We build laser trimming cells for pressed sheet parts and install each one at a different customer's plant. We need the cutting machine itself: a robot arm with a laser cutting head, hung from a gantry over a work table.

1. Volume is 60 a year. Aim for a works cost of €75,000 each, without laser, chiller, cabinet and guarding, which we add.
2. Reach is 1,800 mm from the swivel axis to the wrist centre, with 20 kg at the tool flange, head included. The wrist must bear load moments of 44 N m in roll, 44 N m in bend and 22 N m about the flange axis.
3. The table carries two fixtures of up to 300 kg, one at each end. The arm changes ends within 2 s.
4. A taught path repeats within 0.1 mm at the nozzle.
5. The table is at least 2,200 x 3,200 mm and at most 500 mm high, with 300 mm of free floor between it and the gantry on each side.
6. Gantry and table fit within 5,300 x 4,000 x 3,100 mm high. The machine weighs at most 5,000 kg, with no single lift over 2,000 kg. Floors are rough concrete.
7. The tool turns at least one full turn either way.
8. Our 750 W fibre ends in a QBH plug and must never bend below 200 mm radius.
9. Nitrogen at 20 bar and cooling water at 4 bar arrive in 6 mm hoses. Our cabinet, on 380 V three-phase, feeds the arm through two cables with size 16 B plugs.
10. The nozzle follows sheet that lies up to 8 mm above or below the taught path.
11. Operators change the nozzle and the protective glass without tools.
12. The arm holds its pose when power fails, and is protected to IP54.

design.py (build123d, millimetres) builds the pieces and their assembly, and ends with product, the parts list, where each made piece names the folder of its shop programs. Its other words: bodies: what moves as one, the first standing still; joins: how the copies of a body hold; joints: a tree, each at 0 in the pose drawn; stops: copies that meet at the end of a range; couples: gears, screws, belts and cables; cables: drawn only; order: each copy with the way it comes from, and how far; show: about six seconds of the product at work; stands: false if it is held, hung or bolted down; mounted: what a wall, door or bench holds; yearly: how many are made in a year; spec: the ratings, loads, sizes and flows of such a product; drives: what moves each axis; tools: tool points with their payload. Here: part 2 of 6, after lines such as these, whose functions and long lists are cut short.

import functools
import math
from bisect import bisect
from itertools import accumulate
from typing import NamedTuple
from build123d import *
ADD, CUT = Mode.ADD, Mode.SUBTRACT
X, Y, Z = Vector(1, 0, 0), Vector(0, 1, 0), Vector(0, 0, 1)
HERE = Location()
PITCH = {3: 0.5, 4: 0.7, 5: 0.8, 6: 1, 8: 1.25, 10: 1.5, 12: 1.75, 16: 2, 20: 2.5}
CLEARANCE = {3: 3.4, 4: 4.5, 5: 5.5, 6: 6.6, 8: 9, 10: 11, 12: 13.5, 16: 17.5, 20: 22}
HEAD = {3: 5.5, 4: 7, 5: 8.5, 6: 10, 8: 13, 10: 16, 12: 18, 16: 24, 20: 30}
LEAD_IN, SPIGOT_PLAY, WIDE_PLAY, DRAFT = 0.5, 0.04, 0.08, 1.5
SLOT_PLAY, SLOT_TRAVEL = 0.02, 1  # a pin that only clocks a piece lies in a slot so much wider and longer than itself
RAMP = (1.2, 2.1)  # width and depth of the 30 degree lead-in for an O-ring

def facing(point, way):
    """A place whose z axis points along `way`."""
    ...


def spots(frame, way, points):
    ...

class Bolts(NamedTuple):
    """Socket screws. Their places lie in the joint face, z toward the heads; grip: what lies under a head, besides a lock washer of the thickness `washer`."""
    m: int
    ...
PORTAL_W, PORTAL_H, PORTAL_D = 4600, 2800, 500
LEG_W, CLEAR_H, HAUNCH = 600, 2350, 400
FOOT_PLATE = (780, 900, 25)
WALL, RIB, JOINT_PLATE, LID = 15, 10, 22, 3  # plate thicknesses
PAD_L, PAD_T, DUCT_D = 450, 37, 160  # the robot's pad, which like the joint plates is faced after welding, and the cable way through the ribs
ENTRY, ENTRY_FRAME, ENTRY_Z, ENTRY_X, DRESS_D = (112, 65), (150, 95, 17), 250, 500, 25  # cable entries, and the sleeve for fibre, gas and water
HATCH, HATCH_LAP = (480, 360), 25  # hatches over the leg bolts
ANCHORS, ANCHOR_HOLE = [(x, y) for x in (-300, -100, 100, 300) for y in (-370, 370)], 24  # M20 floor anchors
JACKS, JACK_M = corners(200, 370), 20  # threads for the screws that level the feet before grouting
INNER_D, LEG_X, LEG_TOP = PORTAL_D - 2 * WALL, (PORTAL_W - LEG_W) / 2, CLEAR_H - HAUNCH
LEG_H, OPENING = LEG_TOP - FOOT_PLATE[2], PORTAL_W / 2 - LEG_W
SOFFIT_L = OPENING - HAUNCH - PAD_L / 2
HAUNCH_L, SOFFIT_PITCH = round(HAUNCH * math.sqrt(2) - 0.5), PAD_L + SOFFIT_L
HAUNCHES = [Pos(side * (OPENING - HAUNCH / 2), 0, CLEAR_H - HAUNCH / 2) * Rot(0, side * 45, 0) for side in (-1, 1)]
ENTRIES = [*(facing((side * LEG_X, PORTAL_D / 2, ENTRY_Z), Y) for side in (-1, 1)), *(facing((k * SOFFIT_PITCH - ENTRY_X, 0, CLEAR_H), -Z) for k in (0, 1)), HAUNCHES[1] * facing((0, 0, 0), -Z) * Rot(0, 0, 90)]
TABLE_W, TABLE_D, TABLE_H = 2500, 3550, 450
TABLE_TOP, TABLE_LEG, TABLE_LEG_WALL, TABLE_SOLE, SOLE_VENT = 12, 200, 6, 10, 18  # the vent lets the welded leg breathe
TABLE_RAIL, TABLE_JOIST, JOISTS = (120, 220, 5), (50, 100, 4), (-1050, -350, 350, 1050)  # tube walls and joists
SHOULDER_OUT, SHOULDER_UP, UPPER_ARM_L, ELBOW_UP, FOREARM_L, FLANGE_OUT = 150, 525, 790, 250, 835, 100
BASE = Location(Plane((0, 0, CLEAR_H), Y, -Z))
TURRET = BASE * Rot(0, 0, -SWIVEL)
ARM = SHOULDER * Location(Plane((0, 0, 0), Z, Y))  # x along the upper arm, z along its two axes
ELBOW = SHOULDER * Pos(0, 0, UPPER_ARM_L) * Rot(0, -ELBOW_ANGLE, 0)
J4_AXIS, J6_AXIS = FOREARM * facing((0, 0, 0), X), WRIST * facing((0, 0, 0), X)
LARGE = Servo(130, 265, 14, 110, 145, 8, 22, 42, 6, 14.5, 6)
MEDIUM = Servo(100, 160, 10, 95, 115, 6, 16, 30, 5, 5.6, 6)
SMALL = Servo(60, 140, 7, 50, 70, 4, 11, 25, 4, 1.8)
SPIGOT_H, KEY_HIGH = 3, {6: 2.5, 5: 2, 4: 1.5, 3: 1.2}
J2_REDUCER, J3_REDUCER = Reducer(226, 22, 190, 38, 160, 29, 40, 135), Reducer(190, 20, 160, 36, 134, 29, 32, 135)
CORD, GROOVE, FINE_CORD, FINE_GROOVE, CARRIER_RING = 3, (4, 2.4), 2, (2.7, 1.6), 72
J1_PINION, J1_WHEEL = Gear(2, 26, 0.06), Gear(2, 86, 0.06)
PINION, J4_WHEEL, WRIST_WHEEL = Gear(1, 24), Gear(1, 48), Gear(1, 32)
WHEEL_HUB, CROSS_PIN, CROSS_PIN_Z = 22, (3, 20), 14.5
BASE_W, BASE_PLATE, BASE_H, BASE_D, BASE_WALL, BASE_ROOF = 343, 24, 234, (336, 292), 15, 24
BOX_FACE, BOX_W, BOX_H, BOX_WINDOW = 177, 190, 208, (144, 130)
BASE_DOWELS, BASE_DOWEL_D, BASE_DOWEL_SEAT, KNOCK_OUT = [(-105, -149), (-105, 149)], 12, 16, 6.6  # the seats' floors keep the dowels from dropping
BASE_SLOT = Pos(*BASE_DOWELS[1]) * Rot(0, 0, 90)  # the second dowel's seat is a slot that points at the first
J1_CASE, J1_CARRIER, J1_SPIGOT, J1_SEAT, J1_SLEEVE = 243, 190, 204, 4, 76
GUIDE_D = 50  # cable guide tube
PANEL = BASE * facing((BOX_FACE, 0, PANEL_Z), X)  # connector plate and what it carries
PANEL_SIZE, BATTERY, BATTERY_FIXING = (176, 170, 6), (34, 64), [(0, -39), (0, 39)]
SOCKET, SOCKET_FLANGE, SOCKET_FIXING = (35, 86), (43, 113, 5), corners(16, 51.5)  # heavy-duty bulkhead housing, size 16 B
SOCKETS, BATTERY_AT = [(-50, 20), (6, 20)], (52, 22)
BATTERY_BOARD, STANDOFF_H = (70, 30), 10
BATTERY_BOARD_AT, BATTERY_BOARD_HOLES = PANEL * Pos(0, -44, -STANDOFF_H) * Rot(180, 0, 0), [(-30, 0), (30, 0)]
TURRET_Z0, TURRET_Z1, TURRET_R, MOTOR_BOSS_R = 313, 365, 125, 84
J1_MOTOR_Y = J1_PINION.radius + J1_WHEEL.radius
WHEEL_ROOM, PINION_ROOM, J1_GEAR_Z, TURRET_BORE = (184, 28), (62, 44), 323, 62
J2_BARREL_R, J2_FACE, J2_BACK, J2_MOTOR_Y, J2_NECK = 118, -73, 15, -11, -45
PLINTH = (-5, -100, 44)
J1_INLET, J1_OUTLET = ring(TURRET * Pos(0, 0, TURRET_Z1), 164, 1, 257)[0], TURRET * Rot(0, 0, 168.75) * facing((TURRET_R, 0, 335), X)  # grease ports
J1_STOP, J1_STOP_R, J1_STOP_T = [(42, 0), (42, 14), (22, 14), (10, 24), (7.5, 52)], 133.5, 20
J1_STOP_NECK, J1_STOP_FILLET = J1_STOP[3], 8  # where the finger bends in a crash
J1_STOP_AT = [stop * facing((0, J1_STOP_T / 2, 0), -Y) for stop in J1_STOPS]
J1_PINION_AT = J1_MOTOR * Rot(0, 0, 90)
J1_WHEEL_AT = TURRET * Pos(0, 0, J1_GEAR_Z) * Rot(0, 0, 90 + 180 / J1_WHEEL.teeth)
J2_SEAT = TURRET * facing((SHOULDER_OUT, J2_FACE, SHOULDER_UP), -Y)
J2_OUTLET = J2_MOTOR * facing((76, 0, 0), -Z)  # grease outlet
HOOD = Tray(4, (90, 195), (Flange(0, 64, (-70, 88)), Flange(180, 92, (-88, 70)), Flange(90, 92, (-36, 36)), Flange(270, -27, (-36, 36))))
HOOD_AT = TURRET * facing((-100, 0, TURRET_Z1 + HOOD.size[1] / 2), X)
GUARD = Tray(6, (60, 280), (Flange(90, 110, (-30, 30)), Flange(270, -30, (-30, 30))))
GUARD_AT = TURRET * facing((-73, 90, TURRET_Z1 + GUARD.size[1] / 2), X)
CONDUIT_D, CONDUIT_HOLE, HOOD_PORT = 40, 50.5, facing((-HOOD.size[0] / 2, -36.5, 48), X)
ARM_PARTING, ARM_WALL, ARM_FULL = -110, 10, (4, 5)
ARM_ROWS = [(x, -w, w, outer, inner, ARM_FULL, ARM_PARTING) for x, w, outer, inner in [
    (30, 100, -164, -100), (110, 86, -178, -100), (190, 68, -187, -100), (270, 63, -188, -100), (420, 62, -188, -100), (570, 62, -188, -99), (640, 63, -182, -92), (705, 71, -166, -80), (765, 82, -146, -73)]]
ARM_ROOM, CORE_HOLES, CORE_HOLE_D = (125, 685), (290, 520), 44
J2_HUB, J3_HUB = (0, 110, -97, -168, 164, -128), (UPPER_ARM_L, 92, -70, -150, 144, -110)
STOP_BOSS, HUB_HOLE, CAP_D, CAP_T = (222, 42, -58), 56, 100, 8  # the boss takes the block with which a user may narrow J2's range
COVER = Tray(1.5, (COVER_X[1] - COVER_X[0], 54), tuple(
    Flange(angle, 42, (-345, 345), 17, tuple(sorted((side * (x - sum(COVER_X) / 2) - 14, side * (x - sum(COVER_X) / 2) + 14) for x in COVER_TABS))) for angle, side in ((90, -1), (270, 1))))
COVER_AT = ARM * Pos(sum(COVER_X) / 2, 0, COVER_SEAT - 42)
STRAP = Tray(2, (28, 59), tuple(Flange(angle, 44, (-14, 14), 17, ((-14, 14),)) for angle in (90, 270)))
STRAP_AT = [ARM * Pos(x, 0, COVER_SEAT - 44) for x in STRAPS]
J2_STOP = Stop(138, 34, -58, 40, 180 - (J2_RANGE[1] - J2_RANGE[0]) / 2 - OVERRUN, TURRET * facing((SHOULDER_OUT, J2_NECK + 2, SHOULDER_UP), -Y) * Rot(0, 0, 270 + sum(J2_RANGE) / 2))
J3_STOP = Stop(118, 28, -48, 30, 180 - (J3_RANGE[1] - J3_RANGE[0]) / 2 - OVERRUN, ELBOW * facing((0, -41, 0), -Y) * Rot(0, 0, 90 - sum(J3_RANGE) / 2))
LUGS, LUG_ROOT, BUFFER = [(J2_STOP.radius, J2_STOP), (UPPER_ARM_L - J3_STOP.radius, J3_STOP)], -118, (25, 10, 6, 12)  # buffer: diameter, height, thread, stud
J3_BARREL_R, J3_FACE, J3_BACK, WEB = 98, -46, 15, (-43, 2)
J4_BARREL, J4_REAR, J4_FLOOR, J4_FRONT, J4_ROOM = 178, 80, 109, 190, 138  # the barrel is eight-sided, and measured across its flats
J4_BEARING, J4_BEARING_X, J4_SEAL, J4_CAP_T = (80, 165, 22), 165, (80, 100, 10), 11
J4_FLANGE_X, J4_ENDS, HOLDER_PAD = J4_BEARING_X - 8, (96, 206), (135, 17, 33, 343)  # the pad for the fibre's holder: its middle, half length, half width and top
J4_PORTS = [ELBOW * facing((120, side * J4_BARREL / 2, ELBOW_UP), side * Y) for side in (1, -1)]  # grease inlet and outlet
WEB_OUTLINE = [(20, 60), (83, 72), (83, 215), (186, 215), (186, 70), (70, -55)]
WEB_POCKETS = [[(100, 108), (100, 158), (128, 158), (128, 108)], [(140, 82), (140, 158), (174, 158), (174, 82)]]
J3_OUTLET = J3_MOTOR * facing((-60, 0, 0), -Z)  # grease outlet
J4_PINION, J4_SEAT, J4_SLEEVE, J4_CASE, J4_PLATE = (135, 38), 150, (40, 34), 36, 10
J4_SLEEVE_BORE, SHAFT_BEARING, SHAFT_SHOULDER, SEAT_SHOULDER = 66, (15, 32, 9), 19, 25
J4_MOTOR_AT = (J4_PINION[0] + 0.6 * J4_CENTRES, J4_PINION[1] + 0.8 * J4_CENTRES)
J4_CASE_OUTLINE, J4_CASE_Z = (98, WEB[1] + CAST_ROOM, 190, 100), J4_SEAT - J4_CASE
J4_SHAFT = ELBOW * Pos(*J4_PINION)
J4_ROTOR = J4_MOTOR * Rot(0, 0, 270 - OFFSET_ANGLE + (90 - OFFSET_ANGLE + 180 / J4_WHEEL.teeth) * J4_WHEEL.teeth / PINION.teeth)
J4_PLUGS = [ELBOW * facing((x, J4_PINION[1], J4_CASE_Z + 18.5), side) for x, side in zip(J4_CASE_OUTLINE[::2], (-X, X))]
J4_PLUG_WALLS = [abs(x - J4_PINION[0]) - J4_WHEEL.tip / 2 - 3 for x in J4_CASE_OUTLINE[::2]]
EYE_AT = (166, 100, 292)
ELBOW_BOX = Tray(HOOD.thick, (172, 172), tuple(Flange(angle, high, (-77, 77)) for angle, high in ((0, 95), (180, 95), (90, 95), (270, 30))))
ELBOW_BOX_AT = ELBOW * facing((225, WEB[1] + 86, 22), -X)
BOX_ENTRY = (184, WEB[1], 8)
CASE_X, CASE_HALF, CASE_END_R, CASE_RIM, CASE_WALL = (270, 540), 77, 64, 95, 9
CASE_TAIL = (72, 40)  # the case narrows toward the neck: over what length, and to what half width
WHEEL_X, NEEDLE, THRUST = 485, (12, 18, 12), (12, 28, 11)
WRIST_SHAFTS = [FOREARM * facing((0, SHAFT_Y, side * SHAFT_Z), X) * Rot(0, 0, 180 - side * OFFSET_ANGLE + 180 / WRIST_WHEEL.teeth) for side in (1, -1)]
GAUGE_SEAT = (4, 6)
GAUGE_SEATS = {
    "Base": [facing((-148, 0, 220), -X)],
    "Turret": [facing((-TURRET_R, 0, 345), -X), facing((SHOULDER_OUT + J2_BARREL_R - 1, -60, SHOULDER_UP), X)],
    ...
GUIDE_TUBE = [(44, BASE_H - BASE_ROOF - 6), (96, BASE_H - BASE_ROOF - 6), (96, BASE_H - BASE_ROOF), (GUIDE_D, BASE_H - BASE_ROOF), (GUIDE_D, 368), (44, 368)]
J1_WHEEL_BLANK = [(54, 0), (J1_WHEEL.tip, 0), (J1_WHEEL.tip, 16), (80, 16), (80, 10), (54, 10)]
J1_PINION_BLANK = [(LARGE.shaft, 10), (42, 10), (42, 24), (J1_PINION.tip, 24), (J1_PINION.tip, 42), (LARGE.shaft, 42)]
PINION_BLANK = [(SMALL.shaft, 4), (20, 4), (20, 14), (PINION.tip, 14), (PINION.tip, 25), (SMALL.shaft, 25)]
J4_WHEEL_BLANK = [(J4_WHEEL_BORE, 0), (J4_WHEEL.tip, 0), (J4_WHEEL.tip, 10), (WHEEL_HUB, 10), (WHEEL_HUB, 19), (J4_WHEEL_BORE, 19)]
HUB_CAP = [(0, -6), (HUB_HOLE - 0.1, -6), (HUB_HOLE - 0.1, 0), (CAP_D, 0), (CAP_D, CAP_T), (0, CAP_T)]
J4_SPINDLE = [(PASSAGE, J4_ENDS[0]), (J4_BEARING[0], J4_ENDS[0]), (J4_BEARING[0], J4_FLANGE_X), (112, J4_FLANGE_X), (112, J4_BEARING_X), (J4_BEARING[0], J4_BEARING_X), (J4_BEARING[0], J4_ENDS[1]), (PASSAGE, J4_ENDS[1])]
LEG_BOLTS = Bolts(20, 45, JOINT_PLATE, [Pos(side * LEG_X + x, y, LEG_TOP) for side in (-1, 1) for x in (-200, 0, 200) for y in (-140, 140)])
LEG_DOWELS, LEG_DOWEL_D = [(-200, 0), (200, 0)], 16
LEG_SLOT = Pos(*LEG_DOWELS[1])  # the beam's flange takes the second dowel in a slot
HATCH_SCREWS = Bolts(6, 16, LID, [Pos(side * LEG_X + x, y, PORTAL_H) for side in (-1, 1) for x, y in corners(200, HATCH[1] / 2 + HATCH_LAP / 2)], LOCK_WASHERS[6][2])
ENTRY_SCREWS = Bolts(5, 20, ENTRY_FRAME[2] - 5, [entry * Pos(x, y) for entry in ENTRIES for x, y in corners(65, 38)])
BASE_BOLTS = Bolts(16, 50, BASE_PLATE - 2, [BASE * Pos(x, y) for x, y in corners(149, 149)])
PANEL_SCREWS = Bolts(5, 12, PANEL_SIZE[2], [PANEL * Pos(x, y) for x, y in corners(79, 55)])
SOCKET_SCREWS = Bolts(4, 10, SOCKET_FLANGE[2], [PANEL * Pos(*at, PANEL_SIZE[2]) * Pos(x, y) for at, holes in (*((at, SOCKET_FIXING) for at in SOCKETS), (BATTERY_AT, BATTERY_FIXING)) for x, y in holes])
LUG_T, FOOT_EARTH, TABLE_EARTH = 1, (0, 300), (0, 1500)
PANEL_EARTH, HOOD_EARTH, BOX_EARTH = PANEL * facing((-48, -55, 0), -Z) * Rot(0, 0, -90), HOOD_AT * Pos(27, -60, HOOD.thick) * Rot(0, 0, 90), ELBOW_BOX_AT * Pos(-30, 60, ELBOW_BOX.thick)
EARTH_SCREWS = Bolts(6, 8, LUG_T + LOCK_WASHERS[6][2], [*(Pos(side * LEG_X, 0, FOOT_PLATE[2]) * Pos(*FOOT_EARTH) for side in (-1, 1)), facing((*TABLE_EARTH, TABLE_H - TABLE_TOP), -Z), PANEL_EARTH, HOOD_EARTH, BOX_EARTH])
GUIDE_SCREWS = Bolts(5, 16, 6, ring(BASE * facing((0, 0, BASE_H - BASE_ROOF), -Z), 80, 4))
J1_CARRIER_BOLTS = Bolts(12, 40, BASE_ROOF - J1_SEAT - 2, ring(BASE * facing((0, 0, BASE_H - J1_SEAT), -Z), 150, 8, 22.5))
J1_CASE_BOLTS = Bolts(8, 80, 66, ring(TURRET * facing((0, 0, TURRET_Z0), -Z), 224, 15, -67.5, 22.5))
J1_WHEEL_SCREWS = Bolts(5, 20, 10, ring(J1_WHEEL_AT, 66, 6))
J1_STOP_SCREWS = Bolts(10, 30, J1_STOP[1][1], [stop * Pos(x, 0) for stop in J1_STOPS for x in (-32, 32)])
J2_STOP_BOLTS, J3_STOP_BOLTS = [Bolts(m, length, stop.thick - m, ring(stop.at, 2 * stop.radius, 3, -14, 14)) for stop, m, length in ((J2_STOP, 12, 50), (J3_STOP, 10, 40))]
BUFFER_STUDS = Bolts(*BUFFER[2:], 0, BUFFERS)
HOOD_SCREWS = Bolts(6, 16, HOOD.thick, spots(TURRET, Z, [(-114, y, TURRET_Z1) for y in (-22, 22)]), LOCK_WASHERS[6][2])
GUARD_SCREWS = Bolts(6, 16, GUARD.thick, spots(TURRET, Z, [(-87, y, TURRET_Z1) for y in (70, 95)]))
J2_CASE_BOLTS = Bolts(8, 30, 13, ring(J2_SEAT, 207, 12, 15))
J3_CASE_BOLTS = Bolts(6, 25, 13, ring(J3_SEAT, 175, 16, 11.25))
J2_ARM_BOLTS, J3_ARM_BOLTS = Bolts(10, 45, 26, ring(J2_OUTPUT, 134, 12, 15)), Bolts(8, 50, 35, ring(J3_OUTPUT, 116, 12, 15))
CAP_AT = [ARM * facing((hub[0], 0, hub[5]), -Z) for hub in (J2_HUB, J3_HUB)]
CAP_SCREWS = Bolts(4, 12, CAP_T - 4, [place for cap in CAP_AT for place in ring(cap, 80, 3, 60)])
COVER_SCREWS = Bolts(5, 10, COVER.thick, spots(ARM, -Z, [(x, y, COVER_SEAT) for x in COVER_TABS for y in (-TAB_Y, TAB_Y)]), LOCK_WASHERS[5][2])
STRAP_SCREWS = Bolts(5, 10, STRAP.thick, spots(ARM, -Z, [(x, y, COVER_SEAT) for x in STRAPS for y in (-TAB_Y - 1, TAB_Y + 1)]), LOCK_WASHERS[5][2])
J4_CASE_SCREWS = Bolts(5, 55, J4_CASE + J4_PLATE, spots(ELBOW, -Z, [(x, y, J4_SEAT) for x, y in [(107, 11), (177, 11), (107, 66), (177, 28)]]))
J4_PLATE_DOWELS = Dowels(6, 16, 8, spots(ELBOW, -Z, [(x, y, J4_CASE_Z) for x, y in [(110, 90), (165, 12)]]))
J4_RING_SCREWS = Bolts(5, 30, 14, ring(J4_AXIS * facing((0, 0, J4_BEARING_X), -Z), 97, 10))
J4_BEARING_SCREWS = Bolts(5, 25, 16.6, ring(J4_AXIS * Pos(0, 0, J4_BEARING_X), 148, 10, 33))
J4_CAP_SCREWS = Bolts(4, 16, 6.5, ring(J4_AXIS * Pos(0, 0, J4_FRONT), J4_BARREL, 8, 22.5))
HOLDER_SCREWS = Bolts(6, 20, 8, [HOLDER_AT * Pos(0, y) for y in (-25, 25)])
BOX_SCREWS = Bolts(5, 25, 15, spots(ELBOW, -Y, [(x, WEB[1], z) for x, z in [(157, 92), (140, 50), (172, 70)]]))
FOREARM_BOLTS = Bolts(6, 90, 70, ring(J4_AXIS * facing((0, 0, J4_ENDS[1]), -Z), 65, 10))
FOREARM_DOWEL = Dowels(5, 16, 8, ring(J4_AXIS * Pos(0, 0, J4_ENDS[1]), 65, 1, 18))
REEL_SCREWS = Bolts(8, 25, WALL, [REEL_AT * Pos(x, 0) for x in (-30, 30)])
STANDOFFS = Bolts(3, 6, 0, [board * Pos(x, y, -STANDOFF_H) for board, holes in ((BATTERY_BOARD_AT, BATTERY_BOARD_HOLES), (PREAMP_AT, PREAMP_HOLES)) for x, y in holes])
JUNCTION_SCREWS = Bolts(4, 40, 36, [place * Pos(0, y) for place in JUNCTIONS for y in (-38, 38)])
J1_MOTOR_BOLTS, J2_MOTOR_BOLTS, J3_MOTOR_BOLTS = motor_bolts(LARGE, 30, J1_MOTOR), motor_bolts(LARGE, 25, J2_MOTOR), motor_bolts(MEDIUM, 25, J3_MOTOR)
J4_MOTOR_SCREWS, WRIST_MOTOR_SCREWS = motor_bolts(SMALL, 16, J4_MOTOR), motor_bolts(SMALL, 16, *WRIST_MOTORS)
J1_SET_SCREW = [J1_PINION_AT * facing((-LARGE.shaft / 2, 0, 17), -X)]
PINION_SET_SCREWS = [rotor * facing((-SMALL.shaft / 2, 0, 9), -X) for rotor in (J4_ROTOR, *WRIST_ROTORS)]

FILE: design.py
J4_WHEEL_AT, WRIST_WHEELS = J4_SHAFT * Pos(0, 0, J4_CASE_Z + 4), [shaft * Pos(0, 0, WHEEL_X) for shaft in WRIST_SHAFTS]
WHEEL_PINS = [wheel * facing((0, 0, CROSS_PIN_Z), -X) for wheel in (J4_WHEEL_AT, *WRIST_WHEELS)]


# ---- Features


def tap_drill(m):
    return {8: 6.8, 12: 10.2}.get(m, round(m - PITCH[m], 1))


def counterbore(m):
    return HEAD[m] + (0.8 if m < 6 else 1.4)


def rod(d, z0, z1, at=HERE, mode=ADD):
    """A cylinder along the z axis of one place or several."""
    with Locations(*[place * Pos(0, 0, (z0 + z1) / 2) for place in (at if isinstance(at, list) else [at])]):
        Cylinder(d / 2, abs(z1 - z0), mode=mode)


def block(x0, x1, y0, y1, z0, z1, mode=ADD):
    with Locations(((x0 + x1) / 2, (y0 + y1) / 2, (z0 + z1) / 2)):
        Box(abs(x1 - x0), abs(y1 - y0), abs(z1 - z0), mode=mode)


def outline(points, radius=0):
    """A polygon, with rounded corners if a radius is given."""
    with BuildSketch(mode=Mode.PRIVATE) as sketch:
        add(Face(Wire.make_polygon(points if Face(Wire.make_polygon(points)).normal_at().Z > 0 else points[::-1])))
        if radius:
            fillet(sketch.vertices(), radius)
    return sketch.sketch.face()


def oblong(x0, y0, x1, y1, radius=0):
    return outline([(x0, y0), (x1, y0), (x1, y1), (x0, y1)], radius)


def revolved(profile, at=HERE, mode=ADD, radius=0):
    """A body of revolution from (diameter, z) points, round the z axis of a place; radius rounds its corners off the axis."""
    face = outline([(d / 2, z) for d, z in profile])
    if radius:
        face = face.fillet_2d(radius, [v for v in face.vertices() if v.X > 0])
    add(at * Solid.revolve(Plane.XZ * face, 360, Axis.Z), mode=mode)


def chamfered(profile):
    """The profile as (radius, z), with a lead-in at each square outside corner."""
    points = [Vector(d / 2, z) for d, z in profile]
    turn, out = sum(a.cross(b).Z for a, b in zip(points, points[1:] + points[:1])), []
    for a, b, c in zip(points[-1:] + points, points, points[1:] + points[:1]):
        u, v = b - a, c - b
        broken = b.X > 1 and abs(u.dot(v)) < 1e-6 and u.cross(v).Z * turn > 0 and min(u.length, v.length) >= 3.8 * LEAD_IN
        out += [b - u.normalized() * LEAD_IN, b + v.normalized() * LEAD_IN] if broken else [b]
    return [(round(p.X, 3), round(p.Y, 3)) for p in out]


def turned(profile):
    revolved([(2 * r, z) for r, z in chamfered(profile)])


def seat(d, depth, at, lead=(LEAD_IN, LEAD_IN)):
    """A bore with a lead-in of that width and depth, down from a place."""
    revolved([(0, -depth), (d, -depth), (d, -lead[1]), (d + 2 * lead[0], 0), (0, 0)], at, CUT)


def motor_seat(servo, depth, at):
    """The bore for a motor's spigot, with a step at its mouth for the O-ring."""
    rod(servo.spigot, -depth, 0, at, CUT)
    seat(servo.spigot + 2 * FINE_GROOVE[1], FINE_GROOVE[0], at)


def local(places, frame):
    return [frame.inverse() * place for place in places]


def tapped(bolts, frame, through=0):
    """The tapped holes for these screws in the piece that stands at `frame`: blind, with the drill's hole below the thread, or through a wall."""
    places = local(bolts.places, frame)
    rod(bolts.m, -(through or bolts.depth), 0, places, CUT)
    if not through:
        rod(tap_drill(bolts.m), -bolts.depth - 3 * PITCH[bolts.m], 0, places, CUT)


def cleared(bolts, frame, sunk=0):
    """Their clearance holes, with counterbores if the heads are sunk."""
    places = local(bolts.places, frame)
    rod(CLEARANCE[bolts.m], 0, bolts.grip, places, CUT)
    if sunk:
        rod(counterbore(bolts.m), bolts.grip, bolts.grip + sunk, places, CUT)


def pinned(dowels, frame):
    """The reamed holes that these pins are pressed into."""
    rod(dowels.d, -dowels.sunk, 0, local(dowels.places, frame), CUT)


def located(dowels, frame, through=0):
    """The reamed hole and the slot of the piece that they locate."""
    deep = through or dowels.length - dowels.sunk + 1
    for place in local(dowels.places[:-1], frame):
        rod(dowels.d, 0, deep, place, CUT)
    slotted(dowels.d, deep, local([dowels.slot], frame))


def slotted(d, deep, places):
    with BuildSketch(*(Plane(place) for place in places)) as slots:
        SlotOverall(d + SLOT_PLAY + SLOT_TRAVEL, d + SLOT_PLAY)
    extrude(slots.sketch, deep, mode=CUT)


def gauge_seats(name):
    rod(GAUGE_SEAT[0], -GAUGE_SEAT[1], 1, GAUGE_SEATS[name], CUT)


def stop_seat(stop, frame):
    """The flat ring that a stop block lies on."""
    revolved(sleeve(2 * stop.radius - stop.lug - 3, 2 * stop.radius + stop.lug + 3, 0, 4), frame.inverse() * stop.at, CUT)


def toothed(gear, z0, z1):
    """Cuts involute teeth into the blank's rim, the first one along x."""
    module, pitch = gear.module, gear.radius
    base, root, tip = pitch * math.cos(math.radians(20)), pitch - 1.25 * module, pitch + 1.1 * module
    involute = lambda r: math.tan(a := math.acos(min(1, base / r))) - a
    half = lambda r: (math.pi * module / 2 + gear.backlash) / (2 * pitch) - involute(pitch) + involute(r)
    point = lambda r, side: (r * math.cos(half(r)), side * r * math.sin(half(r)))
    low = max(root, base)
    edges = [Edge.make_three_point_arc(*(point(r, side) for r in (low, (low + tip) / 2, tip))) for side in (-1, 1)] + [Edge.make_line(point(r, -1), point(r, 1)) for r in (root, tip)]
    edges += [Edge.make_line(point(root, side), point(low, side)) for side in (-1, 1) if low > root]
    gap = Solid.extrude(Pos(0, 0, z0) * Face(Wire(edges)), Z * (z1 - z0))
    add([Rot(0, 0, (k + 0.5) * 360 / gear.teeth) * gap for k in range(gear.teeth)], mode=CUT)


def cross_hole(z):
    rod(CROSS_PIN[0], -WHEEL_HUB, WHEEL_HUB, facing((0, 0, z), -X), CUT)


def keyway_top(servo):
    return servo.shaft / 2 + KEY_HIGH[servo.key] + 0.3


def keyway(servo, z0, z1):
    """DIN 6885 keyway for a motor's shaft."""
    block(0, keyway_top(servo), -servo.key / 2, servo.key / 2, z0, z1, CUT)


def flat_floor(tray):
    """The floor between the bends: (x0, y0, x1, y1). The inner bend radius is one thickness."""
    edge = {angle: tray.size[angle % 180 // 90] / 2 - 2 * tray.thick * any(f.angle == angle for f in tray.flanges) for angle in (0, 90, 180, 270)}
    return -edge[180], -edge[270], edge[0], edge[90]


def folded(tray):
    """Adds the floor and its flanges."""
    t, (x0, y0, x1, y1) = tray.thick, flat_floor(tray)
    block(x0, x1, y0, y1, 0, t)
    for flange in tray.flanges:
        edge, high = tray.size[flange.angle % 180 // 90] / 2, abs(flange.height)
        flip = lambda points: [(u, v if flange.height > 0 else t - v) for u, v in points]

        def bent(points, outer, inner, span):
            face = outline(flip(points))
            for corner, radius in ((outer, 2 * t), (inner, t)):
                face = face.fillet_2d(radius, [face.vertices().sort_by_distance((*flip([corner])[0], 0))[0]])
            add(Rot(0, 0, flange.angle) * Solid.extrude(Plane.XZ.offset(-span[0]) * face, Y * (span[1] - span[0])))

        top = high - 2 * t * bool(flange.foot)
        bent([(edge - 3 * t, 0), (edge, 0), (edge, top), (edge - t, top), (edge - t, t), (edge - 3 * t, t)], (edge, 0), (edge - t, t), flange.span)
        for span in flange.feet:
            bent([(edge - t, top - t), (edge, top - t), (edge, high - t), (edge + flange.foot, high - t), (edge + flange.foot, high), (edge - t, high)], (edge - t, high), (edge, high - t), span)


def section(x, y0, y1, z0, z1, n, mid):
    """The outline across X at x: y0 to y1 wide at height mid, z0 to z1 high. n: 2 an ellipse, 6 nearly square, above and below mid. Both halves lean in by twice the draft."""
    y, half, edges = (y0 + y1) / 2, (y1 - y0) / 2, []
    for high, power in zip((z1 - mid, z0 - mid), n):
        if abs(high) < 1e-6:
            edges.append(Edge.make_line((x, y1, mid), (x, y0, mid)))
            continue
        lean = math.tan(math.radians(2 * DRAFT)) * abs(high)
        turns = [k * math.pi / 400 for k in range(401)]
        rise = [abs(math.sin(t)) ** (2 / power) if 0 < k < 400 else 0 for k, t in enumerate(turns)]
        fine = [Vector(x, y + (half - lean * r) * math.copysign(abs(math.cos(t)) ** (2 / power), math.cos(t)), mid + high * r) for t, r in zip(turns, rise)]
        run = [0, *accumulate((b - a).length for a, b in zip(fine, fine[1:]))]
        marks = [(bisect(run, s := run[-1] * k / 16) - 1, s) for k in range(1, 16)]
        points = [fine[0], *(fine[i] + (fine[i + 1] - fine[i]) * ((s - run[i]) / (run[i + 1] - run[i])) for i, s in marks), fine[-1]]
        ways = [Vector(0, -lean, way * high).normalized() * (run[-1] / 16) for way in (1, -1)]
        edges.append(Edge.make_spline(points, ways, parameters=list(range(17)), scale=False))
    return Wire(edges)


def row_at(rows, x):
    """The row at x, on curves that pass through the given rows and never overshoot them."""
    steps = [b[0] - a[0] for a, b in zip(rows, rows[1:])]
    rates = [[(v - u) / h for u, v in zip(a[1:5], b[1:5])] for a, b, h in zip(rows, rows[1:], steps)]
    slopes = [rates[0], *([2 * p * q / (p + q) if p * q > 0 else 0 for p, q in zip(a, b)] for a, b in zip(rates, rates[1:])), rates[-1]]
    k = min(bisect([r[0] for r in rows], x) - 1, len(steps) - 1)
    t, h, n = (x - rows[k][0]) / steps[k], steps[k], rows[k][5]
    sizes = [(1 + 2 * t) * (1 - t) ** 2 * a + t * (1 - t) ** 2 * h * p + t * t * (3 - 2 * t) * b + t * t * (t - 1) * h * q for a, b, p, q in zip(rows[k][1:5], rows[k + 1][1:5], slopes[k], slopes[k + 1])]
    return (x, *sizes, n if isinstance(n, tuple) else (n, n), rows[k][6])


def lofted(rows, span=None, wall=0):
    """A smooth solid along X through the rows; with a wall, the room inside it."""
    x0, x1 = span or (rows[0][0], rows[-1][0])
    even = [row_at(rows, x0 + (x1 - x0) * k / 19) for k in range(20)]
    return Solid.make_loft([section(x, y0 + wall, y1 - wall, z0 + wall, z1 - wall, n, (mid if not wall else (z0 + z1) / 2 + wall)) for x, y0, y1, z0, z1, n, mid in even])


def across(y):
    """A sketch plane at that y: its x is the link's x, its y the link's z, and it looks toward -y."""
    return Plane.XZ.offset(-y)


def drafted(face, y0, y1, parting=0, mode=ADD):
    """A body that is drawn from the sand along y: the face lies in the parting, and both sides lean in."""
    for y in {y0, y1} - {parting}:
        extrude(across(parting) * face, parting - y, taper=DRAFT, mode=mode)


def barrel(radius, z0, z1, parting, at=HERE, edge=0):
    """A round boss with draft to both sides of its parting."""
    lean = 2 * math.tan(math.radians(DRAFT))
    face = outline([(0, z0), (radius - lean * (parting - z0) / 2, z0), (radius, parting), (radius - lean * (z1 - parting) / 2, z1), (0, z1)])
    if edge:
        face = face.fillet_2d(edge, [v for v in face.vertices() if v.X > 0 and abs(v.Y - z0) < 1e-6])
    add(at * Solid.revolve(Plane.XZ * face, 360, Axis.Z))


# ---- Portal and table: welded plate and tube


def plate(length, width, thick, *holes, radius=0):
    """A cut plate round its middle, on z = 0; holes: (diameter, points)."""
    with BuildPart() as part:
        extrude(oblong(-length / 2, -width / 2, length / 2, width / 2, radius), thick)
        for d, points in holes:
            rod(d, 0, thick, [Pos(*point) for point in points], CUT)
    return part.part


def tube(width, height, wall, length):
    with BuildPart() as part:
        with BuildSketch():
            RectangleRounded(width, height, wall + 2)
            RectangleRounded(width - 2 * wall, height - 2 * wall, 2, mode=CUT)
        extrude(amount=length)
    return part.part


def middle(bolts, count, frame):
    return [tuple(place.position)[:2] for place in local(bolts.places[:count], frame)]


LEFT_JOINT = Pos(-LEG_X, 0, LEG_TOP)
LEG_BACK_AT = Location(Plane((-LEG_X, PORTAL_D / 2, FOOT_PLATE[2] + LEG_H / 2), X, -Y))
SOFFIT_AT = Pos(-SOFFIT_PITCH / 2, 0, CLEAR_H)
DUCT = (DUCT_D, [(0, 0)])


def make_foot_plate():
    return plate(*FOOT_PLATE, (ANCHOR_HOLE, ANCHORS), (JACK_M, JACKS), (EARTH_SCREWS.m, [FOOT_EARTH]), radius=5)


def make_leg_face():
    return plate(LEG_W, LEG_H, WALL)


def entry_plate(length, width, frame, k):
    """A wall with the window and the screw holes for a cable entry."""
    with BuildPart() as part:
        add(plate(length, width, WALL))
        extrude(frame.inverse() * ENTRIES[k] * oblong(-ENTRY[0] / 2, -ENTRY[1] / 2, ENTRY[0] / 2, ENTRY[1] / 2, 5), WALL, Z, mode=CUT)
        tapped(ENTRY_SCREWS.first(4 * k + 4).last(4), frame, through=WALL)
    return part.part


def make_leg_back():
    return entry_plate(LEG_W, LEG_H, LEG_BACK_AT, 0)


def make_leg_side():
    return plate(INNER_D, LEG_H, WALL)


def make_leg_rib():
    return plate(LEG_W - 2 * WALL, INNER_D, RIB, DUCT)


def make_leg_cap():
    return plate(LEG_W - 2 * WALL, INNER_D, JOINT_PLATE, DUCT, (LEG_BOLTS.m, middle(LEG_BOLTS, 6, LEFT_JOINT)), (LEG_DOWEL_D, LEG_DOWELS))


def make_beam_flange():
    with BuildPart() as part:
        add(plate(LEG_W - 2 * WALL, INNER_D, JOINT_PLATE, DUCT, (CLEARANCE[LEG_BOLTS.m], middle(LEG_BOLTS, 6, LEFT_JOINT)), (LEG_DOWEL_D, LEG_DOWELS[:1])))
        slotted(LEG_DOWEL_D, JOINT_PLATE, [LEG_SLOT])
    return part.part


def make_beam_face():
    half = [(OPENING - HAUNCH, HAUNCH), (OPENING, 0), (PORTAL_W / 2, 0), (PORTAL_W / 2, PORTAL_H - LEG_TOP)]
    with BuildPart() as part:
        extrude(outline(half + [(-x, y) for x, y in half[::-1]]), WALL)
    return part.part


def make_beam_top():
    with BuildPart() as part:
        add(plate(PORTAL_W, INNER_D, WALL, (HATCH_SCREWS.m, middle(HATCH_SCREWS, 8, HERE)), (CLEARANCE[REEL_SCREWS.m], middle(REEL_SCREWS, 2, HERE))))
        with BuildSketch():
            with Locations((-LEG_X, 0), (LEG_X, 0)):
                RectangleRounded(*HATCH, 30)
        extrude(amount=WALL, mode=CUT)
    return part.part


def make_beam_end():
    return plate(INNER_D, PORTAL_H - LEG_TOP - WALL, WALL)


def make_beam_soffit():
    return entry_plate(SOFFIT_L, INNER_D, SOFFIT_AT, 2)


def make_haunch():
    return plate(HAUNCH_L, INNER_D, WALL)


def make_entry_haunch():
    return entry_plate(HAUNCH_L, INNER_D, HAUNCHES[1], 4)


def make_beam_rib():
    return plate(INNER_D, PORTAL_H - CLEAR_H - 2 * WALL, RIB, DUCT)

def make_pad_rib():
    return plate(INNER_D, PORTAL_H - CLEAR_H - WALL - PAD_T, RIB, DUCT)


PAD_AT = BASE * Pos(0, 0, -PAD_T)


def make_robot_pad():
    with BuildPart() as part:
        add(plate(INNER_D, PAD_L, PAD_T))
        tapped(BASE_BOLTS, PAD_AT, through=PAD_T)
        rod(BASE_DOWEL_D, 0, PAD_T, [Pos(*point) for point in BASE_DOWELS], CUT)
    return part.part


def make_hatch():
    return plate(HATCH[0] + 2 * HATCH_LAP, HATCH[1] + 2 * HATCH_LAP, LID, (CLEARANCE[HATCH_SCREWS.m], middle(HATCH_SCREWS, 4, LEFT_JOINT)), radius=20)


def make_table_top():
    return plate(TABLE_W, TABLE_D, TABLE_TOP, (EARTH_SCREWS.m, [TABLE_EARTH]), radius=8)


def make_table_leg():
    return tube(TABLE_LEG, TABLE_LEG, TABLE_LEG_WALL, TABLE_H - TABLE_TOP - TABLE_SOLE)


def make_table_sole():
    return plate(TABLE_LEG, TABLE_LEG, TABLE_SOLE, (SOLE_VENT, [(0, 0)]), radius=8)


def make_long_rail():
    return tube(*TABLE_RAIL, TABLE_D - 2 * TABLE_LEG)


def make_short_rail():
    return tube(*TABLE_RAIL, TABLE_W - 2 * TABLE_LEG)


def make_table_joist():
    return tube(*TABLE_JOIST, TABLE_W - 2 * TABLE_RAIL[0])


# ---- Base and turret


def base_skin(stock=0):
    """The base's outside as it leaves the sand, drawn along z; stock lies on its faces."""
    with BuildPart() as part:
        extrude(Pos(0, 0, -stock) * oblong(-BASE_W / 2, -BASE_W / 2, BASE_W / 2, BASE_W / 2, 22), BASE_PLATE + stock, taper=DRAFT * BASE_PLATE / (BASE_PLATE + stock))
        revolved([(0, 4), (BASE_D[0], 4), (BASE_D[1] + 1, BASE_H - 5), (BASE_D[1] - 5, BASE_H), (BASE_D[1] - 6, BASE_H + stock + 0.5), (0, BASE_H + stock + 0.5)])
        extrude(Pos(0, 0, -stock) * oblong(60, -BOX_W / 2, BOX_FACE + 5.6, BOX_W / 2, 8), BOX_H + stock, taper=1.05)
    return part.part


def base_room():
    with BuildPart() as part:
        revolved([(0, -20), (BASE_D[0] - 2 * BASE_WALL + 4, -20), (BASE_D[1] - 2 * BASE_WALL + 4, BASE_H - BASE_ROOF), (0, BASE_H - BASE_ROOF)], radius=8)
        extrude(Pos(0, 0, -10) * oblong(60, BASE_WALL - BOX_W / 2, BOX_FACE - BASE_WALL + 2, BOX_W / 2 - BASE_WALL, 12), BOX_H - BASE_WALL + 10, taper=1.1)
    return part.part


def make_base():
    with BuildPart() as part:
        add(base_skin())
        add(base_room(), mode=CUT)
        block(-200, 200, -200, 200, BASE_H, BASE_H + 10, CUT)
        block(BOX_FACE, 200, -200, 200, -10, BASE_H, CUT)
        seat(J1_CARRIER, J1_SEAT, Pos(0, 0, BASE_H))
        rod(GUIDE_D + 0.1, 0, BASE_H, mode=CUT)
        extrude(Plane(BASE.inverse() * PANEL) * oblong(-BOX_WINDOW[0] / 2, -BOX_WINDOW[1] / 2, BOX_WINDOW[0] / 2, BOX_WINDOW[1] / 2, 9), -20, mode=CUT)
        cleared(BASE_BOLTS, BASE, sunk=3)
        cone = BASE_DOWEL_SEAT + 0.3 * (BASE_DOWEL_D - KNOCK_OUT)
        revolved([(0, 0), (BASE_DOWEL_D, 0), (BASE_DOWEL_D, BASE_DOWEL_SEAT), (KNOCK_OUT, cone), (KNOCK_OUT, BASE_PLATE), (0, BASE_PLATE)], Pos(*BASE_DOWELS[0]), CUT)
        slotted(BASE_DOWEL_D, BASE_DOWEL_SEAT, [BASE_SLOT])
        rod(KNOCK_OUT, 0, BASE_PLATE, BASE_SLOT, CUT)
        cleared(J1_CARRIER_BOLTS, BASE, sunk=3)
        tapped(GUIDE_SCREWS, BASE, through=BASE_ROOF)
        tapped(PANEL_SCREWS, BASE)
        tapped(J1_STOP_SCREWS.first(2), BASE)
        gauge_seats("Base")
    return part.part


def make_connector_plate():
    with BuildPart() as part:
        add(plate(*PANEL_SIZE, radius=6))
        for (x, y), (w, h) in [*((at, SOCKET) for at in SOCKETS), (BATTERY_AT, BATTERY)]:
            extrude(oblong(x - w / 2, y - h / 2, x + w / 2, y + h / 2, 3), PANEL_SIZE[2], mode=CUT)
        cleared(PANEL_SCREWS, PANEL)
        tapped(SOCKET_SCREWS, PANEL, through=PANEL_SIZE[2])
        tapped(STANDOFFS.first(2), PANEL, through=PANEL_SIZE[2])
        tapped(EARTH_SCREWS._replace(places=[PANEL_EARTH]), PANEL, through=PANEL_SIZE[2])
    return part.part


def make_battery_board():
    return plate(*BATTERY_BOARD, 1.6, (3.2, BATTERY_BOARD_HOLES))


def make_guide_tube():
    with BuildPart() as part:
        turned(GUIDE_TUBE)
        cleared(GUIDE_SCREWS, BASE)
    return part.part


def hull(r0, r1, distance):
    """Two circles along x, joined by their tangents."""
    sine = (r0 - r1) / distance
    a, b = [lambda side, r=r, x=x: (x + r * sine, side * r * math.sqrt(1 - sine * sine)) for r, x in ((r0, 0), (r1, distance))]
    return Face(Wire([Edge.make_three_point_arc(a(1), (-r0, 0), a(-1)), Edge.make_line(a(-1), b(-1)), Edge.make_three_point_arc(b(-1), (distance + r1, 0), b(1)), Edge.make_line(b(1), a(1))]))


def turret_skin(stock=0):
    """The turret as it leaves the sand, drawn along y."""
    axis, reach, slope = facing((SHOULDER_OUT, 0, SHOULDER_UP), Y), J1_MOTOR_Y + MOTOR_BOSS_R + 1, math.tan(math.radians(1))
    low, high = TURRET_Z0 - 2 - reach * slope, TURRET_Z1 + 2 + reach * slope
    with BuildPart() as part:
        extrude(Pos(0, 0, low) * Rot(0, 0, 90) * hull(TURRET_R, MOTOR_BOSS_R, J1_MOTOR_Y), high - low, Z)
        wedge = [(-reach, low + reach * slope), (0, low), (reach, low + reach * slope), (reach, high - reach * slope), (0, high), (-reach, high - reach * slope)]
        extrude(Plane.YZ * outline(wedge), 200, both=True, mode=Mode.INTERSECT)
        extrude(across(-60) * oblong(-98, TURRET_Z0 + 6, -40, TURRET_Z1 - 10, 10), 82, taper=3)
        drafted(outline([(28, 340), (118, 340), (150, 385), (222, 442), (150, SHOULDER_UP), (42, SHOULDER_UP - 20)], 10), J2_NECK, J2_BACK - 3)
        barrel(J2_BARREL_R, J2_FACE - stock, J2_BACK, 0, axis)
        revolved([(0, J2_MOTOR_Y + 18), (178, J2_MOTOR_Y + 18), (180, J2_BACK + 10), (0, J2_BACK + 10)], axis, CUT)
        revolved([(0, J2_FACE - 10), (J2_REDUCER.body - 6, J2_FACE - 10), (J2_REDUCER.body - 10, J2_FACE + J2_REDUCER.deep - 1), (0, J2_FACE + J2_REDUCER.deep - 1)], axis, CUT)
    return part.part


def make_turret():
    with BuildPart() as part:
        add(turret_skin())
        block(-200, 200, -200, 250, TURRET_Z0 - 10, TURRET_Z0, CUT)
        extrude(Pos(0, 0, TURRET_Z1) * outline([(-200, -200), (200, -200), (200, PLINTH[1]), PLINTH[:2], PLINTH[::2], (200, PLINTH[2]), (200, 250), (-200, 250)]), 10, mode=CUT)
        seat(J1_SPIGOT, SPIGOT_H, facing((0, 0, TURRET_Z0), -Z))
        rod(WHEEL_ROOM[0], TURRET_Z0, TURRET_Z0 + WHEEL_ROOM[1], mode=CUT)
        rod(TURRET_BORE, TURRET_Z0, TURRET_Z1 + 10, mode=CUT)
        motor_seat(LARGE, LARGE.pilot + 1, Pos(0, J1_MOTOR_Y, TURRET_Z1))
        rod(PINION_ROOM[0], TURRET_Z1 - PINION_ROOM[1], TURRET_Z1, Pos(0, J1_MOTOR_Y), CUT)
        seat(J2_REDUCER.body, J2_REDUCER.deep + 2, TURRET.inverse() * J2_SEAT, RAMP)
        stop_seat(J2_STOP, TURRET)
        motor = facing((SHOULDER_OUT, J2_MOTOR_Y, SHOULDER_UP), Y)
        rod(174, 0, 20, motor, CUT)
        motor_seat(LARGE, 24, motor)
        for bolts in (J1_CASE_BOLTS, J1_MOTOR_BOLTS, J2_CASE_BOLTS, J2_MOTOR_BOLTS, HOOD_SCREWS, GUARD_SCREWS, J1_STOP_SCREWS.last(2), J2_STOP_BOLTS):
            tapped(bolts, TURRET)
        rod(6, -24, 0, local([J2_OUTLET], TURRET), CUT)
        rod(6, TURRET_Z0 + WHEEL_ROOM[1] - TURRET_Z1, 0, local([J1_INLET], TURRET), CUT)
        rod(6, WHEEL_ROOM[0] / 2 - TURRET_R - 1, 1, local([J1_OUTLET], TURRET), CUT)
        gauge_seats("Turret")
    return part.part


def make_j1_stop():
    """It lies flat, with its foot along x. It has no buffer: its finger bends at the neck in a crash while the screws hold, and it is then replaced."""
    with BuildPart() as part:
        extrude(outline(J1_STOP + [(-x, y) for x, y in J1_STOP[::-1]]), J1_STOP_T)
        fillet([e for e in part.edges().filter_by(Axis.Z) if abs(e.center().Y - J1_STOP_NECK[1]) < 1e-6], J1_STOP_FILLET)
        cleared(J1_STOP_SCREWS.first(2), J1_STOP_AT[0])
    return part.part


def stop_block(stop, bolts, buffers):
    with BuildPart() as part:
        revolved(sleeve(2 * stop.radius - stop.lug, 2 * stop.radius + stop.lug, 0, stop.thick))
        with Locations(*local(buffers.places, stop.at)):
            Box(5 * stop.radius, 5 * stop.thick, 2 * stop.radius, align=(Align.CENTER, Align.CENTER, Align.MIN), mode=CUT)
        cleared(bolts, stop.at, sunk=bolts.m)
        tapped(buffers, stop.at)
    return part.part


def make_j2_stop():
    return stop_block(J2_STOP, J2_STOP_BOLTS, BUFFER_STUDS.first(2))


def make_j3_stop():
    return stop_block(J3_STOP, J3_STOP_BOLTS, BUFFER_STUDS.last(2))


def make_j1_wheel():
    with BuildPart() as part:
        turned(J1_WHEEL_BLANK)
        toothed(J1_WHEEL, 0, 16)
        cleared(J1_WHEEL_SCREWS, J1_WHEEL_AT)
    return part.part


def make_j1_pinion():
    with BuildPart() as part:
        turned(J1_PINION_BLANK)
        toothed(J1_PINION, 24, 42)
        keyway(LARGE, 10, 42)
        rod(6, -5, 15, local(J1_SET_SCREW, J1_PINION_AT), CUT)
    return part.part


def make_cable_hood():
    with BuildPart() as part:
        folded(HOOD)
        rod(CONDUIT_HOLE, -5, 5, HOOD_PORT, CUT)
        cleared(HOOD_SCREWS, HOOD_AT)
        tapped(JUNCTION_SCREWS.first(2), HOOD_AT, through=HOOD.thick)
        tapped(EARTH_SCREWS._replace(places=[HOOD_EARTH]), HOOD_AT, through=HOOD.thick)
    return part.part


def make_motor_guard():
    with BuildPart() as part:
        folded(GUARD)
        cleared(GUARD_SCREWS, GUARD_AT)
    return part.part


# ---- Upper arm


@functools.cache
def arm_room():
    """The core, which leaves a pad under each lug."""
    with BuildPart() as part:
        add(lofted(ARM_ROWS, ARM_ROOM, ARM_WALL))
        for x, stop in LUGS:
            rod(stop.lug + 20, LUG_ROOT, stop.tip, Pos(x, 0), CUT)
    return part.part


def arm_skin(stock=0):
    """The upper arm's outside as it leaves the sand, drawn along z."""
    with BuildPart() as part:
        add(lofted(ARM_ROWS))
        for x, radius, inner, outer, pocket, floor in (J2_HUB, J3_HUB):
            barrel(radius, outer, inner + stock, ARM_PARTING, Pos(x, 0), edge=8)
            revolved([(0, -220), (pocket + 7, -220), (pocket, floor - 3), (0, floor - 3)], Pos(x, 0), CUT)
        revolved([(0, -106), (STOP_BOSS[1] + 4, -106), (STOP_BOSS[1] - 2, STOP_BOSS[2]), (0, STOP_BOSS[2])], Pos(STOP_BOSS[0], 0), radius=4)
        for x, stop in LUGS:
            revolved([(0, -106), (stop.lug + 2, -106), (stop.lug - 0.6, stop.tip), (0, stop.tip)], Pos(x, 0), radius=2)
        for place in local(COVER_SCREWS.places + STRAP_SCREWS.places, ARM):
            revolved([(0, -40), (22, -40), (18, stock), (0, stock)], place)
    return part.part


def make_upper_arm():
    with BuildPart() as part:
        add(arm_skin())
        add(arm_room(), mode=CUT)
        rod(CORE_HOLE_D, -200, -160, [Pos(x, 0) for x in CORE_HOLES], CUT)
        for (x, _, inner, _, pocket, floor), reducer in ((J2_HUB, J2_REDUCER), (J3_HUB, J3_REDUCER)):
            seat(reducer.carrier, 5, Pos(x, 0, inner))
            rod(pocket - 4, floor - 5, floor, Pos(x, 0), CUT)
            rod(HUB_HOLE, floor, inner, Pos(x, 0), CUT)
            rod(HUB_HOLE + 2 * FINE_GROOVE[0], floor, floor + FINE_GROOVE[1], Pos(x, 0), CUT)
        cleared(J2_ARM_BOLTS, ARM)
        cleared(J3_ARM_BOLTS, ARM)
        for bolts in (CAP_SCREWS, COVER_SCREWS, STRAP_SCREWS):
            tapped(bolts, ARM)
        gauge_seats("Upper arm")
    return part.part


def make_hub_cap():
    with BuildPart() as part:
        turned(HUB_CAP)
        cleared(CAP_SCREWS.first(3), CAP_AT[0], sunk=4)
        rod(6, -6, CAP_T, mode=CUT)
    return part.part


def make_cable_cover():
    with BuildPart() as part:
        folded(COVER)
        cleared(COVER_SCREWS, COVER_AT)
    return part.part


def make_cover_strap():
    with BuildPart() as part:
        folded(STRAP)
        cleared(STRAP_SCREWS.first(2), STRAP_AT[0])
    return part.part


# ---- Elbow


def j4_outline():
    """The barrel's eight sides, in the J4 axis's frame. The two that cross the parting have a low ridge, for draft."""
    flat, side = J4_BARREL / 2, J4_BARREL / 2 * math.tan(math.pi / 8)
    half = [(side, -flat), (flat, -side), (flat, side), (side, flat), (0, flat + side * math.tan(math.radians(DRAFT)))]
    face = outline(half + [(-x, -y) for x, y in half])
    return face.fillet_2d(8, [v for v in face.vertices() if abs(v.X) > 1])


def elbow_skin(stock=0):
    """The elbow housing's outside as it leaves the sand, drawn along y."""
    with BuildPart() as part:
        barrel(J3_BARREL_R, J3_FACE - stock, J3_BACK + stock, 0, facing((0, 0, 0), Y))
        drafted(outline(WEB_OUTLINE, 8), *WEB)
        drafted(oblong(97, J4_SEAT - 4, 187, 225, 6), 0, 78)
        extrude(facing((J4_REAR, 0, ELBOW_UP), X) * j4_outline(), J4_FRONT - J4_REAR, X)
        middle_x, long, wide, top = HOLDER_PAD
        drafted(oblong(middle_x - long, top - 20, middle_x + long, top + 3, 2), -wide, wide)
        revolved([(0, 50), (32, 50), (28, EYE_AT[1] + stock), (0, EYE_AT[1] + stock)], facing((EYE_AT[0], 0, EYE_AT[2]), Y))
        for pocket in WEB_POCKETS:
            extrude(across(WEB[0]) * outline(pocket, 7), -29, taper=3, mode=CUT)
        revolved([(0, J3_FACE - 10), (J3_REDUCER.body - 6, J3_FACE - 10), (J3_REDUCER.body - 10, J3_FACE + J3_REDUCER.deep - 1), (0, J3_FACE + J3_REDUCER.deep - 1)], facing((0, 0, 0), Y), CUT)
    return part.part


def make_elbow_housing():
    with BuildPart() as part:
        add(elbow_skin())
        seat(J3_REDUCER.body, J3_REDUCER.deep + 2, facing((0, J3_FACE, 0), -Y), RAMP)
        stop_seat(J3_STOP, ELBOW)
        motor_seat(MEDIUM, 30, facing((0, J3_BACK, 0), Y))
        axis = facing((0, 0, ELBOW_UP), X)
        seat(J4_BEARING[1] + WIDE_PLAY, J4_FRONT - J4_BEARING_X, axis * Pos(0, 0, J4_FRONT))
        rod(J4_ROOM, J4_FLOOR, J4_BEARING_X, axis, CUT)
        seat(J4_SEAL[1], J4_SEAL[2] + 1, axis * Pos(0, 0, J4_FLOOR))
        rod(90, J4_REAR, J4_FLOOR, axis, CUT)
        block(J4_REAR, J4_FRONT, -40, 40, HOLDER_PAD[3], HOLDER_PAD[3] + 5, CUT)
        block(90, 195, WEB[1] + 0.5, 90, J4_SEAT - 6, J4_SEAT, CUT)
        seat(J4_SLEEVE[0], J4_SLEEVE_BORE, facing((*J4_PINION, J4_SEAT), -Z))
        for bolts in (J3_CASE_BOLTS, J3_MOTOR_BOLTS, J3_STOP_BOLTS, J4_BEARING_SCREWS, J4_CAP_SCREWS, J4_CASE_SCREWS, HOLDER_SCREWS):
            tapped(bolts, ELBOW)
        rod(6, -30, 0, local([J3_OUTLET, *J4_PORTS], ELBOW), CUT)
        tapped(Bolts(10, 17, 0, spots(ELBOW, Y, [EYE_AT])), ELBOW)
        cleared(BOX_SCREWS, ELBOW, sunk=32)
        gauge_seats("Elbow housing")
    return part.part


def make_j4_gear_case():
    with BuildPart() as part:
        extrude(Pos(0, 0, J4_CASE_Z) * oblong(*J4_CASE_OUTLINE, 8), J4_CASE)
        rod(J4_SLEEVE[0] - SPIGOT_PLAY, J4_SEAT, J4_SEAT + J4_SLEEVE[1], Pos(*J4_PINION))
        rod(J4_WHEEL.tip + 6, J4_CASE_Z, J4_SEAT - 6, Pos(*J4_PINION), CUT)
        rod(PINION.tip + 6, J4_CASE_Z, J4_SEAT - 6, Pos(*J4_MOTOR_AT), CUT)
        rod(SEAT_SHOULDER, J4_CASE_Z, J4_SEAT + J4_SLEEVE[1], Pos(*J4_PINION), CUT)
        seat(*SHAFT_BEARING[1:], facing((*J4_PINION, J4_SEAT - 6), -Z))
        seat(*SHAFT_BEARING[1:], Pos(*J4_PINION, J4_SEAT + J4_SLEEVE[1]))
        rod(6, -J4_PLUG_WALLS[0] - 1, 0, local(J4_PLUGS, ELBOW), CUT)
        rod(tap_drill(6), -J4_PLUG_WALLS[1] - 1, 0, local(J4_PLUGS[1:], ELBOW), CUT)
        pinned(J4_PLATE_DOWELS, ELBOW)
        cleared(J4_CASE_SCREWS, ELBOW)
    return part.part


def make_j4_motor_plate():
    with BuildPart() as part:
        extrude(Pos(0, 0, J4_CASE_Z - J4_PLATE) * oblong(*J4_CASE_OUTLINE, 8), J4_PLATE)
        seat(SMALL.spigot, SMALL.pilot + 0.5, facing((*J4_MOTOR_AT, J4_CASE_Z - J4_PLATE), -Z))
        rod(PINION.tip + 3, 0, J4_CASE_Z, Pos(*J4_MOTOR_AT), CUT)
        tapped(J4_MOTOR_SCREWS, ELBOW, through=J4_PLATE)
        located(J4_PLATE_DOWELS, ELBOW, J4_PLATE)
        cleared(J4_CASE_SCREWS, ELBOW)
    return part.part


def make_motor_pinion():
    with BuildPart() as part:
        turned(PINION_BLANK)
        toothed(PINION, 14, 25)
        keyway(SMALL, 4, 25)
        rod(4, -3, 8, local(PINION_SET_SCREWS[:1], J4_ROTOR), CUT)
    return part.part


def spur_wheel(blank, gear):
    with BuildPart() as part:
        turned(blank)
        toothed(gear, 0, 10)
        cross_hole(CROSS_PIN_Z)
    return part.part


def make_j4_wheel():
    return spur_wheel(J4_WHEEL_BLANK, J4_WHEEL)


def make_j4_spindle():
    with BuildPart() as part:
        turned(J4_SPINDLE)
        cleared(J4_RING_SCREWS, J4_AXIS)
        cleared(FOREARM_BOLTS, J4_AXIS, sunk=J4_ENDS[1] - J4_ENDS[0] - FOREARM_BOLTS.grip)
        pinned(FOREARM_DOWEL, J4_AXIS)
    return part.part

def make_j4_cap():
    with BuildPart() as part:
        extrude(Pos(0, 0, J4_FRONT) * j4_outline(), J4_CAP_T)
        rod(J4_BEARING[1], J4_FRONT - 2, J4_FRONT)
        rod(J4_SEAL[0] + 6, J4_FRONT - 2, J4_FRONT, mode=CUT)
        seat(J4_SEAL[1], J4_CAP_T, Pos(0, 0, J4_FRONT + J4_CAP_T))
        cleared(J4_CAP_SCREWS, J4_AXIS, sunk=5)
    return part.part


def make_elbow_box():
    with BuildPart() as part:
        folded(ELBOW_BOX)
        rod(CONDUIT_HOLE, -5, 5, local(spots(ELBOW, Y, [BOX_ENTRY]), ELBOW_BOX_AT), CUT)
        rod(CLEARANCE[BOX_SCREWS.m], -ELBOW_BOX.thick, 0, local(BOX_SCREWS.places, ELBOW_BOX_AT), CUT)
        tapped(JUNCTION_SCREWS.last(2), ELBOW_BOX_AT, through=ELBOW_BOX.thick)
        tapped(EARTH_SCREWS.last(1), ELBOW_BOX_AT, through=ELBOW_BOX.thick)
    return part.part


# ---- Forearm and wrist


def case_outline(inset=0):
    """The outline of the drive case on the forearm's side, in x and z."""
    (x0, x1), half, radius = CASE_X, CASE_HALF - inset, CASE_END_R - inset
    slope = math.atan2(CASE_HALF - CASE_TAIL[1], CASE_TAIL[0])
    side = [(x0 + inset, CASE_TAIL[1] - inset * math.tan(math.pi / 4 - slope / 2)), (x0 + CASE_TAIL[0] + inset * math.tan(slope / 2), half), (x1, half)]
    with BuildSketch(mode=Mode.PRIVATE) as sketch:
        add(Pos(x1, 0) * hull(half, radius, FOREARM_L - x1))
        add(outline([*((x, -z) for x, z in side), *side[::-1]]))
        fillet(sketch.vertices().group_by(Axis.X)[1], 60 - inset)
        fillet(sketch.vertices().group_by(Axis.X)[0], 24 - inset)
    face = sketch.sketch.face()
    return face if face.normal_at().Z > 0 else -face
